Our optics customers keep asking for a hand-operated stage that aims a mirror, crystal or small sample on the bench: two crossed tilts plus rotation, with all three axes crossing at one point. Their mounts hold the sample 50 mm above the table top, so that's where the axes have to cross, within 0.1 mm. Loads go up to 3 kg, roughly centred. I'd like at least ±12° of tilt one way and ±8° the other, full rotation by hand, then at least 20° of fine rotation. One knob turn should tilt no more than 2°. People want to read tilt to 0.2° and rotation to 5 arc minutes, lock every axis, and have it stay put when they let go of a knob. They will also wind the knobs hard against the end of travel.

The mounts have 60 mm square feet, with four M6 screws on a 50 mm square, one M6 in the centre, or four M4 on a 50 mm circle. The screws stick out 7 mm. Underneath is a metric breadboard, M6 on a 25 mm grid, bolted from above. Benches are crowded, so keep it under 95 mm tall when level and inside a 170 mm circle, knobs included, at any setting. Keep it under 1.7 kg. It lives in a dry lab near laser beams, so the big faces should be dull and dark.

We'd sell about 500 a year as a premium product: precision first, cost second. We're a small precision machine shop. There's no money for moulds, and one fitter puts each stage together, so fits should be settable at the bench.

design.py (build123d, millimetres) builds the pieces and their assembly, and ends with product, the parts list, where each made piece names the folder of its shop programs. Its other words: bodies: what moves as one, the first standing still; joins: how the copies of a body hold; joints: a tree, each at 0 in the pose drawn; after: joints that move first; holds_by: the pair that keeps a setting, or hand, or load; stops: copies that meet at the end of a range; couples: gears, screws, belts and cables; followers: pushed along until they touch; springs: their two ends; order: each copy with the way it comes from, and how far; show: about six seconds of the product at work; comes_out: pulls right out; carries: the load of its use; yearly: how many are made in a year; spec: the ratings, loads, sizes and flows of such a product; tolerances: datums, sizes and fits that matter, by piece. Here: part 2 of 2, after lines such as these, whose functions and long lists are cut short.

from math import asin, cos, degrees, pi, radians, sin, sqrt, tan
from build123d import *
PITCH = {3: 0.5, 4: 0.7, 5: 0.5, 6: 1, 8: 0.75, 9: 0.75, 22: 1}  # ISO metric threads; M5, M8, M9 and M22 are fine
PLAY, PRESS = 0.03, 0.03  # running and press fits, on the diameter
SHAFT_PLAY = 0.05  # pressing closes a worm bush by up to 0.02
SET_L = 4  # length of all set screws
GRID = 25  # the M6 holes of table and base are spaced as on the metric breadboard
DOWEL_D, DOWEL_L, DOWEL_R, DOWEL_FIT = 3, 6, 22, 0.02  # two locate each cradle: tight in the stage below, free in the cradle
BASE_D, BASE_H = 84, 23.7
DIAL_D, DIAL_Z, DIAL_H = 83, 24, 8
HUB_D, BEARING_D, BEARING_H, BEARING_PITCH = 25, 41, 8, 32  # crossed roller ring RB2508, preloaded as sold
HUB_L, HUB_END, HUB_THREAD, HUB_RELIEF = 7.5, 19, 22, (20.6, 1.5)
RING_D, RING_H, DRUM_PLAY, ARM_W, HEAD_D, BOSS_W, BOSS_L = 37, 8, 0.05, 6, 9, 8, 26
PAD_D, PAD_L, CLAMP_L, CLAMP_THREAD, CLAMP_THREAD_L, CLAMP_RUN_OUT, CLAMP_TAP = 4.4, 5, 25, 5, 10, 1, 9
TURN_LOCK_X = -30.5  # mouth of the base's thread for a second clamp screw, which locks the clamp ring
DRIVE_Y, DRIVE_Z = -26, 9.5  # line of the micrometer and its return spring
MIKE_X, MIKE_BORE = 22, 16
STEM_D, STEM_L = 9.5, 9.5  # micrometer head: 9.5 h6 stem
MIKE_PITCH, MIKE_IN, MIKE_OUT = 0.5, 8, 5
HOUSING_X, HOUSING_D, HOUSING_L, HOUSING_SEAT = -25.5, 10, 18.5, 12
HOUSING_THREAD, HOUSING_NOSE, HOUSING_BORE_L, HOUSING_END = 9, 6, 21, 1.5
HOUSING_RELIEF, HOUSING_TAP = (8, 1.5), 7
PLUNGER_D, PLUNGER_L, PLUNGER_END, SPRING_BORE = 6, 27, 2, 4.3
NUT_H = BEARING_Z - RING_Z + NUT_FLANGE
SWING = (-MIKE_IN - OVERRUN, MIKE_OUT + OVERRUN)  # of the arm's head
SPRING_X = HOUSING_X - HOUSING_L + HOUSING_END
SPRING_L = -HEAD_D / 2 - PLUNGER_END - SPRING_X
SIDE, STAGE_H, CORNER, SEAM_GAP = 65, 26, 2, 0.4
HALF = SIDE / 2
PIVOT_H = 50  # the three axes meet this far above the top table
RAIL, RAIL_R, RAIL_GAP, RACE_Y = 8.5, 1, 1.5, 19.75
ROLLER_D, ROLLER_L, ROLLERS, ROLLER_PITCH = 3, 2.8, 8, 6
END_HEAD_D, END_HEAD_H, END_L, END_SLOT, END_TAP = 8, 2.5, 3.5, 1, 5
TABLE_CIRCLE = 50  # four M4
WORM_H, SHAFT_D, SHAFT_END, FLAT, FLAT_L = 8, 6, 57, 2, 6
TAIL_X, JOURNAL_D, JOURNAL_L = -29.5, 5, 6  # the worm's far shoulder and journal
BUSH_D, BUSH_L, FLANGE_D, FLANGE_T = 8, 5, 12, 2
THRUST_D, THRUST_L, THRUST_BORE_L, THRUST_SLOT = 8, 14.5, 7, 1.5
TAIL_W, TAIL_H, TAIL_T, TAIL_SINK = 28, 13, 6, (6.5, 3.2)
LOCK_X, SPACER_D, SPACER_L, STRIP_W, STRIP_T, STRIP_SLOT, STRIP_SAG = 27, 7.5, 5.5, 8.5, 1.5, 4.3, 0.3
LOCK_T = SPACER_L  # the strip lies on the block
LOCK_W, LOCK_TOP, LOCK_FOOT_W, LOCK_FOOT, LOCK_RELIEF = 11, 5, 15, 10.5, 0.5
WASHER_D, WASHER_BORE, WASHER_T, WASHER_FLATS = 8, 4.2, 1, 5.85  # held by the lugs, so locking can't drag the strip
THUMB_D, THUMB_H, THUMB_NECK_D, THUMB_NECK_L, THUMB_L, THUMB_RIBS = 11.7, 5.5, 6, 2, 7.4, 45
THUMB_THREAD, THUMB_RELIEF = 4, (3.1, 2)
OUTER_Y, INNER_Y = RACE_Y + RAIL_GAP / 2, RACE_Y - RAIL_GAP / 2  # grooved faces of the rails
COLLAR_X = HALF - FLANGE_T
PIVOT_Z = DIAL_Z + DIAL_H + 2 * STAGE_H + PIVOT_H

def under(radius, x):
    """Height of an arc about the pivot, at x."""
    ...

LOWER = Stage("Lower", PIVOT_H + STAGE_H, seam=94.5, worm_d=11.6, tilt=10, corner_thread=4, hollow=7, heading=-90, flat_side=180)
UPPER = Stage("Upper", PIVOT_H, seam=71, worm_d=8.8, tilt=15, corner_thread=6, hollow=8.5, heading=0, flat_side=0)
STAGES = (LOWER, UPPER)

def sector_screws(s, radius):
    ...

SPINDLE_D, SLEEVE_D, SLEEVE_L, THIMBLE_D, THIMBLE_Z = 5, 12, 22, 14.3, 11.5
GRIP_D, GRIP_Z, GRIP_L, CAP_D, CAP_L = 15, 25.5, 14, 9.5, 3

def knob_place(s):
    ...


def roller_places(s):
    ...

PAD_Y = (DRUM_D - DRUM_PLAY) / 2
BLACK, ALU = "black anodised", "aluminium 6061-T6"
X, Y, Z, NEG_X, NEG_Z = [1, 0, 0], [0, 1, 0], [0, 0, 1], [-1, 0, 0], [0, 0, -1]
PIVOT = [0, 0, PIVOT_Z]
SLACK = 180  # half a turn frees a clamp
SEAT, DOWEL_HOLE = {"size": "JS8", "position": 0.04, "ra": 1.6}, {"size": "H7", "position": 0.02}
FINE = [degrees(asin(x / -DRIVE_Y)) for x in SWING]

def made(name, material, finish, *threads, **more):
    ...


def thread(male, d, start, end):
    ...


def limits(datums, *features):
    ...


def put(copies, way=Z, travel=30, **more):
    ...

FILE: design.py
def tilt_stage(s, carrier, seat):
    """One tilt stage's share of the product; its cradle stands on the copy seat, of the body named carrier."""
    def own(piece, *numbers):
        return [f"{s.name} {piece}-{i}" for i in numbers or [1]]

    def share(piece, count=1):
        return [f"{piece}-{STAGES.index(s) * count + i + 1}" for i in range(count)]

    def point(*p):
        return list((s.place * Pos(*p)).position)

    along, across = list(Plane(s.place).x_dir), list(Plane(s.place).y_dir)
    back, front = [-v for v in along], [-v for v in across]
    tilt, cage, knob, lock = (f"{s.name.lower()} {word}" for word in ("tilt", "cage", "knob", "lock"))
    ends, screws, rollers = share("End screw", 8), share("Rail screw", 8), share("Roller", 2 * ROLLERS)
    z, journal = under(s.race, HALF), [0, (SHAFT_D - SHAFT_PLAY) / 2, HALF]
    rail_threads = [thread(False, 3, (k * HALF, RAIL / 2, z), (k * (HALF - END_TAP), RAIL / 2, z)) for k in (-1, 1)]
    return {
        "pieces": made(f"{s.name} cradle", ALU, BLACK) | made(f"{s.name} table", ALU, BLACK)
        | made(f"{s.name} rail", "bearing steel 100Cr6", "steel", *rail_threads) | made(f"{s.name} cage", "brass C260", "brass", set=True)
        | made(f"{s.name} sector", "brass C360", "brass") | made(f"{s.name} worm", "stainless steel 303", "stainless steel")
        | made(f"{s.name} lock strip", "stainless spring steel 301", "stainless steel"),
        # The four vees share one axis: each piece's arcs are cut from one zero, and each vee is ground from its rail's seats
        "tolerances": {
            f"{s.name} rail": limits([[10, RAIL, -s.race], [0, RAIL / 2, -s.race - RAIL / 2]],
                                     {"at": [0, RAIL / 2, RAIL / 2 - s.race], "size": [-0.01, 0.01], "position": 0.01, "ra": 0.4}),
            f"{s.name} cradle": limits([[10, 0, s.floor], [0, -DOWEL_R, s.floor + 2], [0, DOWEL_R, s.floor + 2]],
                                       *[{"at": [0, k * (INNER_Y - RAIL / 2), -s.race - RAIL / 2], **SEAT} for k in (-1, 1)],
                                       *[{"at": [0, k * DOWEL_R, s.floor + 2], **DOWEL_HOLE} for k in (-1, 1)]),
            f"{s.name} table": limits([[0, 10, s.top], [0, OUTER_Y + RAIL, -s.race]],
                                      *[{"at": [0, k * (OUTER_Y + RAIL / 2), RAIL / 2 - s.race], **SEAT} for k in (-1, 1)],
                                      *[{"at": [k * DOWEL_R, 0, s.top - 2], **DOWEL_HOLE} for k in (-1, 1) if s is LOWER]),
            f"{s.name} worm": limits([journal, [0, 5, COLLAR_X]], {"at": journal, "size": "h7", "ra": 0.8},
                                     {"at": [0, (JOURNAL_D - PLAY) / 2, TAIL_X - 2], "size": "h7", "position": 0.04, "ra": 0.8})},
        "cradle": own("cradle") + own("rail", 1, 2) + ends[:4] + screws[:4] + share("Stack screw", 4) + share("Dowel", 2)
        + share("Bearing block") + share("Worm bush") + share("Block screw", 2) + share("Tail block") + share("Tail screw", 2)
        + share("Thrust bush") + share("Lock nut") + share("Lock block") + share("Lock block screw", 2) + share("Lock washer"),
        "table": own("table") + own("rail", 3, 4) + ends[4:] + screws[4:] + own("sector") + share("Sector screw", 4)
        + share("Preload screw", 2) + own("lock strip") + share("Spacer", 2) + share("Strip screw", 2),
        "bodies": {cage: own("cage", 1, 2), lock: share("Thumbscrew"),
                   knob: own("worm") + share("Knob") + share("Knob set screw"),
                   **{name.lower(): [name] for name in rollers}},
        "joins": [[*share("Worm bush"), *share("Bearing block"), "press"], *[[pin, seat, "press"] for pin in share("Dowel", 2)]],
        "joints": [
            {"name": lock, "type": "screw", "on": carrier, "moves": lock, "at": point(0, HALF, -s.slot), "axis": across,
             "pitch": PITCH[THUMB_THREAD], "range": [0, 360 * (THUMB_L - STRIP_T - WASHER_T) / PITCH[THUMB_THREAD]],
             "comes_out": True},
            {"name": knob, "type": "hinge", "on": carrier, "moves": knob, "at": point(0, 0, s.worm_z), "axis": along,
             "range": [-s.tilt * s.teeth, s.tilt * s.teeth], "after": {lock: SLACK}},
            {"name": tilt, "type": "hinge", "on": carrier, "moves": tilt, "at": PIVOT, "axis": across,
             "range": [-s.tilt, s.tilt], "holds_by": own("lock strip") + share("Lock block")},  # the worm locks itself too
            {"name": cage, "type": "hinge", "on": carrier, "moves": cage, "at": PIVOT, "axis": across,
             "range": [-s.tilt / 2, s.tilt / 2]},
            *[{"name": name.lower(), "type": "hinge", "on": cage, "moves": name.lower(), "at": list(p.position),
               "axis": list(Plane(p).z_dir)} for name, p in zip(rollers, roller_places(s))]],
        "stops": [{"joint": tilt, "at": end, "between": own("lock strip") + share("Lock block")} for end in (-s.tilt, s.tilt)],
        "couples": [{"follows": tilt, "drive": knob, "ratio": 1 / s.teeth, "between": own("sector") + own("worm")},
                    {"follows": cage, "drive": tilt, "ratio": 0.5, "friction": True, "planet": True,
                     "between": rollers[:1] + own("rail", 1)},
                    *[{"follows": name.lower(), "drive": tilt, "ratio": way * s.race / ROLLER_D, "friction": True, "planet": True,
                       "between": [name] + own("rail", i)}
                      for way, i, row in ((-1, 3, rollers[:ROLLERS]), (1, 4, rollers[ROLLERS:])) for name in row]],
        "order": [
            {"group": f"{s.name} cradle", "steps": [{"put": own("cradle")}, put(own("rail", 1, 2)), put(screws[:4], NEG_Z)]},
            put([f"@{s.name} cradle"]), put(share("Stack screw", 4)),
            {"group": f"{s.name} table", "steps": [
                {"put": own("table")}, *([put(["Dowel-3", "Dowel-4"])] if s is LOWER else []), put(own("sector"), NEG_Z),
                *[put([name], list(Plane(s.place * p).z_dir)) for name, p in zip(share("Sector screw", 4), sector_screws(s, s.back))],
                put(own("rail", 3, 4), NEG_Z), put(screws[4:])]},
            put([f"@{s.name} table"]),
            *[step for i, row in ((1, rollers[:ROLLERS]), (2, rollers[ROLLERS:])) for step in (
                {"group": f"{cage} {i}", "steps": [{"put": row}, put(own("cage", i), across, 6)]},  # staked in a jig
                put([f"@{cage} {i}"], turn={"at": PIVOT, "axis": across, "angle": 60}))],
            # With thread lock; the screws of the outer rail at -y stay slack until the preload is set
            put(share("Preload screw", 2), front),
            put([ends[i] for i in (1, 2, 4, 7)], along), put([ends[i] for i in (0, 3, 5, 6)], back),  # with thread lock
            put(own("worm"), along, SIDE, lead=s.lead, at=point(0, 0, s.worm_z)),
            {"group": f"{s.name} block", "steps": [{"put": share("Bearing block")}, put(share("Worm bush"), back)]},
            put([f"@{s.name} block"], along), put(share("Block screw", 2), along),
            # The worm is lifted into mesh before the screws of both blocks are tightened; then its end play is set
            *[put(copies, back) for copies in (share("Tail block"), share("Tail screw", 2), share("Thrust bush"), share("Lock nut"))],
            put(share("Knob"), along),
            put(share("Knob set screw"), list(Plane(knob_place(s)).x_dir), 6),  # with thread lock
            *[put(copies, across) for copies in (share("Lock block"), share("Lock block screw", 2), share("Spacer", 2),
                                                 own("lock strip"), share("Strip screw", 2), share("Lock washer"), share("Thumbscrew"))]]}


lower, upper = tilt_stage(LOWER, "platform", "Platform-1"), tilt_stage(UPPER, "lower tilt", "Lower table-1")
BEARING = {"bought": "crossed roller bearing RB2508 CC0 (preloaded), 25 x 41 x 8", "material": "bearing steel 100Cr6", "finish": "steel"}
MICROMETER = {"bought": "micrometer head 0-13 mm, 9.5 mm plain stem, flat tip", "material": "steel", "finish": "satin chrome"}
SCREWS = {"Rail screw": "ISO4762 M4x10", "Stack screw": "ISO4762 M4x10", "Block screw": "ISO4762 M3x12",
          "Tail screw": "ISO4762 M3x8", "Lock nut": "ISO4035 M8x0.75", "Cover screw": "ISO7380 M3x8",
          "Strip screw": "ISO4762 M3x10", "Lock block screw": "ISO4762 M3x8", "Sector screw": "ISO7380 M3x6",
          "Preload screw": "ISO4026 M4x4", "Knob set screw": "ISO4026 M3x4", "Grease plug": "ISO4026 M4x4"}

product = {
    "name": "Manual three-axis goniometer and rotation stage",
    "yearly": 500,
    "pieces": {
        **made("Base", ALU, BLACK, thread(False, HOUSING_THREAD, (HOUSING_X, DRIVE_Y, DRIVE_Z),
                                          (HOUSING_X + HOUSING_TAP, DRIVE_Y, DRIVE_Z)),
               thread(False, CLAMP_THREAD, (TURN_LOCK_X, 0, DRIVE_Z), (TURN_LOCK_X + CLAMP_TAP, 0, DRIVE_Z))),
        **made("Platform", ALU, BLACK, thread(True, HUB_THREAD, (0, 0, -HUB_L - HUB_RELIEF[1]), (0, 0, -HUB_END))),
        **made("Bearing cover", "stainless steel 304", "stainless steel"),
        **made("Retaining ring", "stainless steel 303", "stainless steel", thread(False, HUB_THREAD, (0, 0, 0), (0, 0, NUT_H))),
        **made("Clamp ring", "brass C360", "brass", thread(False, CLAMP_THREAD, (0, BOSS_L, 0), (0, BOSS_L - CLAMP_TAP, 0))),
        **made("Clamp pad", "brass C360", "brass"),
        **made("Clamp screw", "stainless steel 303", "stainless steel",
               thread(True, CLAMP_THREAD, (0, 0, CLAMP_THREAD_L - CLAMP_RUN_OUT - CLAMP_L), (0, 0, -CLAMP_L))),
        **made("Plunger", "stainless steel 303", "stainless steel"),
        **made("Return spring", "spring steel", "steel"),
        **made("Spring housing", ALU, BLACK, thread(True, HOUSING_THREAD, (0, 0, -HOUSING_RELIEF[1]), (0, 0, -HOUSING_NOSE))),
        **lower["pieces"], **upper["pieces"],
        **made("Worm bush", "phosphor bronze", "bronze"),
        **made("Bearing block", ALU, BLACK),
        **made("Tail block", ALU, BLACK, thread(False, THRUST_D, (0, 0, 0), (0, 0, TAIL_T))),
        **made("Thrust bush", "phosphor bronze", "bronze", thread(True, THRUST_D, (0, 0, THRUST_L), (0, 0, 0))),
        **made("Knob", "aluminium 6063-T6", BLACK),
        **made("Spacer", ALU, BLACK),
        **made("Lock block", ALU, BLACK, thread(False, THUMB_THREAD, (0, 0, LOCK_T), (0, 0, LOCK_RELIEF))),
        **made("Lock washer", "stainless steel 304", "stainless steel"),
        **made("Thumbscrew", "stainless steel 303", "stainless steel",
               thread(True, THUMB_THREAD, (0, 0, -THUMB_RELIEF[1]), (0, 0, -THUMB_L))),
        **made("End screw", "stainless steel 304", "stainless steel", thread(True, 3, (0, 0, -PITCH[3]), (0, 0, -END_L))),
        "Micrometer sleeve": {**MICROMETER, "threads": [thread(False, SPINDLE_D, (0, 0, -STEM_L), (0, 0, SLEEVE_L))]},
        "Micrometer thimble": {**MICROMETER, "threads": [thread(True, SPINDLE_D, (0, 0, 0), (0, 0, GRIP_Z + 4))]},
        "Roller": {"bought": "bearing roller 3 x 2.8, hardened and ground", "material": "bearing steel 100Cr6", "finish": "steel"},
        "Contact ball": {"bought": "BALL 4"},
        "Bearing outer ring": BEARING, "Bearing inner ring": BEARING,
        "Dowel": {"bought": "ISO2338 3x6"},
        "Stem set screw": {"bought": "brass-tipped set screw M4x4", "material": "steel", "finish": "blackened steel",
                           "threads": [thread(True, 4, (0, 0, 0), (0, 0, -SET_L))]},
        **{name: {"bought": size, "finish": "blackened steel"} for name, size in SCREWS.items()}},
    "bodies": {
        "base": ["Base-1", "Clamp pad-2"], "thimble": ["Micrometer thimble-1"], "plunger": ["Plunger-1", "Return spring-1"],  # the spring rides in it
        "ring": ["Clamp ring-1", "Clamp pad-1", "Contact ball-1"], "clamp": ["Clamp screw-1"],  # each pad floats in its bore
        "turn lock": ["Clamp screw-2"],
        "platform": ["Platform-1", "Bearing inner ring-1", "Retaining ring-1"] + lower["cradle"],
        "lower tilt": lower["table"] + upper["cradle"], "upper tilt": upper["table"], **lower["bodies"], **upper["bodies"]},
    "joins": [["Contact ball-1", "Clamp ring-1", "press"]] + lower["joins"] + upper["joins"],
    "joints": [
        {"name": "turn lock", "type": "screw", "on": "base", "moves": "turn lock", "at": [TURN_LOCK_X, 0, DRIVE_Z], "axis": NEG_X,
         "pitch": PITCH[CLAMP_THREAD], "range": [0, 360 * (-TURN_LOCK_X - RING_D / 2 - PAD_L) / PITCH[CLAMP_THREAD]],
         "comes_out": True},
        {"name": "micrometer", "type": "screw", "on": "base", "moves": "thimble", "at": [MIKE_X, DRIVE_Y, DRIVE_Z], "axis": X,
         "pitch": MIKE_PITCH, "range": [-360 * MIKE_IN / MIKE_PITCH, 360 * MIKE_OUT / MIKE_PITCH],
         "after": {"turn lock": SLACK}},
        {"name": "fine turn", "type": "hinge", "on": "base", "moves": "ring", "at": [0, 0, DRIVE_Z], "axis": Z, "range": FINE,
         "holds_by": ["Clamp pad-2", "Clamp ring-1"]},
        {"name": "plunger", "type": "slide", "on": "base", "moves": "plunger", "at": [-PLUNGER_L / 2, DRIVE_Y, DRIVE_Z], "axis": X,
         "range": list(SWING)},
        {"name": "clamp", "type": "screw", "on": "ring", "moves": "clamp", "at": [0, BOSS_L, DRIVE_Z], "axis": Y,
         "pitch": PITCH[CLAMP_THREAD], "range": [0, 360 * (BOSS_L - PAD_Y - PAD_L) / PITCH[CLAMP_THREAD]], "comes_out": True},
        {"name": "coarse turn", "type": "hinge", "on": "ring", "moves": "platform", "at": [0, 0, DRIVE_Z], "axis": Z,
         "after": {"clamp": SLACK}, "holds_by": ["Clamp pad-1", "Retaining ring-1"]},
        *lower["joints"], *upper["joints"]],
    "stops": [{"joint": "fine turn", "at": end, "between": ["Clamp ring-1", "Base-1"]} for end in FINE]
    + lower["stops"] + upper["stops"],
    "couples": lower["couples"] + upper["couples"],
    "followers": [{"joint": "fine turn", "between": ["Contact ball-1", "Micrometer thimble-1"], "toward": 1},
                  {"joint": "plunger", "between": ["Plunger-1", "Clamp ring-1"], "toward": 1}],
    "springs": [{"copy": "Return spring-1", "from": ["base", [SPRING_X, DRIVE_Y, DRIVE_Z]],
                 "to": ["plunger", [SPRING_X + SPRING_L, DRIVE_Y, DRIVE_Z]]}],
    "order": [
        {"put": ["Base-1"]}, put(["Bearing outer ring-1", "Bearing inner ring-1"]), put(["Bearing cover-1"]),
        put([f"Cover screw-{i}" for i in (1, 2, 3, 4)]),
        {"group": "platform", "steps": [{"put": ["Platform-1"]}, put(["Dowel-1", "Dowel-2"])]}, put(["@platform"]),
        {"group": "ring", "steps": [{"put": ["Clamp ring-1"]}, put(["Contact ball-1"], X), put(["Clamp pad-1"], Y)]},
        # The retaining ring is tightened to 15 N m; it and the stem's set screw get thread lock
        put(["@ring"], NEG_Z), put(["Retaining ring-1"], NEG_Z), put(["Clamp screw-1"], Y),
        put(["Clamp pad-2"], NEG_X), put(["Clamp screw-2"], NEG_X),
        put(["Micrometer sleeve-1", "Micrometer thimble-1"], X, 40), put(["Stem set screw-1"], NEG_Z),
        put(["Plunger-1"], NEG_X, 40), put(["Return spring-1"], NEG_X), put(["Spring housing-1"], NEG_X),
        put(["Grease plug-1"], X), *lower["order"], *upper["order"]],
    "show": [
        {"move": {"upper lock": SLACK, "lower lock": SLACK, "turn lock": SLACK, "clamp": SLACK}, "seconds": 0.5},
        {"move": {"coarse turn": 40}, "seconds": 1},
        {"move": {"clamp": 0}, "seconds": 0.3},
        {"move": {"micrometer": -1800}, "seconds": 1},
        {"move": {"upper knob": 14 * UPPER.teeth}, "seconds": 1.5},
        {"move": {"lower knob": -9 * LOWER.teeth}, "seconds": 1.5},
        {"move": {"upper lock": 0, "lower lock": 0, "turn lock": 0}, "seconds": 0.4}],
    "tolerances": {
        "Base": limits([[0, BASE_D / 2 - 5, 0], [0, BEARING_D / 2, BASE_H - 4]],
                       {"at": [0, BEARING_D / 2, BASE_H - 4], "size": "H7", "ra": 0.8}),
        "Platform": limits([[0, 10, DIAL_H], [HUB_D / 2, 0, -HUB_L / 2]], {"at": [HUB_D / 2, 0, -HUB_L / 2], "size": "h6", "ra": 0.8},
                           *[{"at": [x, 0, DIAL_H - 2], **DOWEL_HOLE} for x in (-DOWEL_R, DOWEL_R)]),
        "Worm bush": limits([[0, 0, BUSH_L / 2]], {"at": [(BUSH_D + PRESS) / 2, 0, BUSH_L / 2], "size": "js6"}),
        **lower["tolerances"], **upper["tolerances"]},
    "carries": [{"on": ["Upper table-1"], "newtons": 30}],
    "spec": {
        "size": [None, None, PIVOT_Z - PIVOT_H], "grams": 1475, "use": "indoor, laboratory",
        "mates": [["Upper table-1", "M6"], ["Upper table-1", f"holes {2 * GRID}"], ["Upper table-1", f"PCD {TABLE_CIRCLE}"],
                  ["Base-1", f"holes {2 * GRID}"]],
        "loads": [{"joint": knob, "newton_metres": 0.35} for knob in ("lower knob", "upper knob")],  # fingers, against a stop
        # On a hinge, "newtons" is N mm about the pivot: the rated 30 N set 38 mm off it, or 18 N on the sector's teeth
        "work": [{"drive": "upper knob", "by": "finger", "out": "upper tilt", "travel": 2 * UPPER.tilt, "newtons": 1150},
                 {"drive": "lower knob", "by": "finger", "out": "lower tilt", "travel": 2 * LOWER.tilt, "newtons": 1100},
                 {"drive": "micrometer", "by": "finger", "out": "fine turn", "travel": 28}]},
}
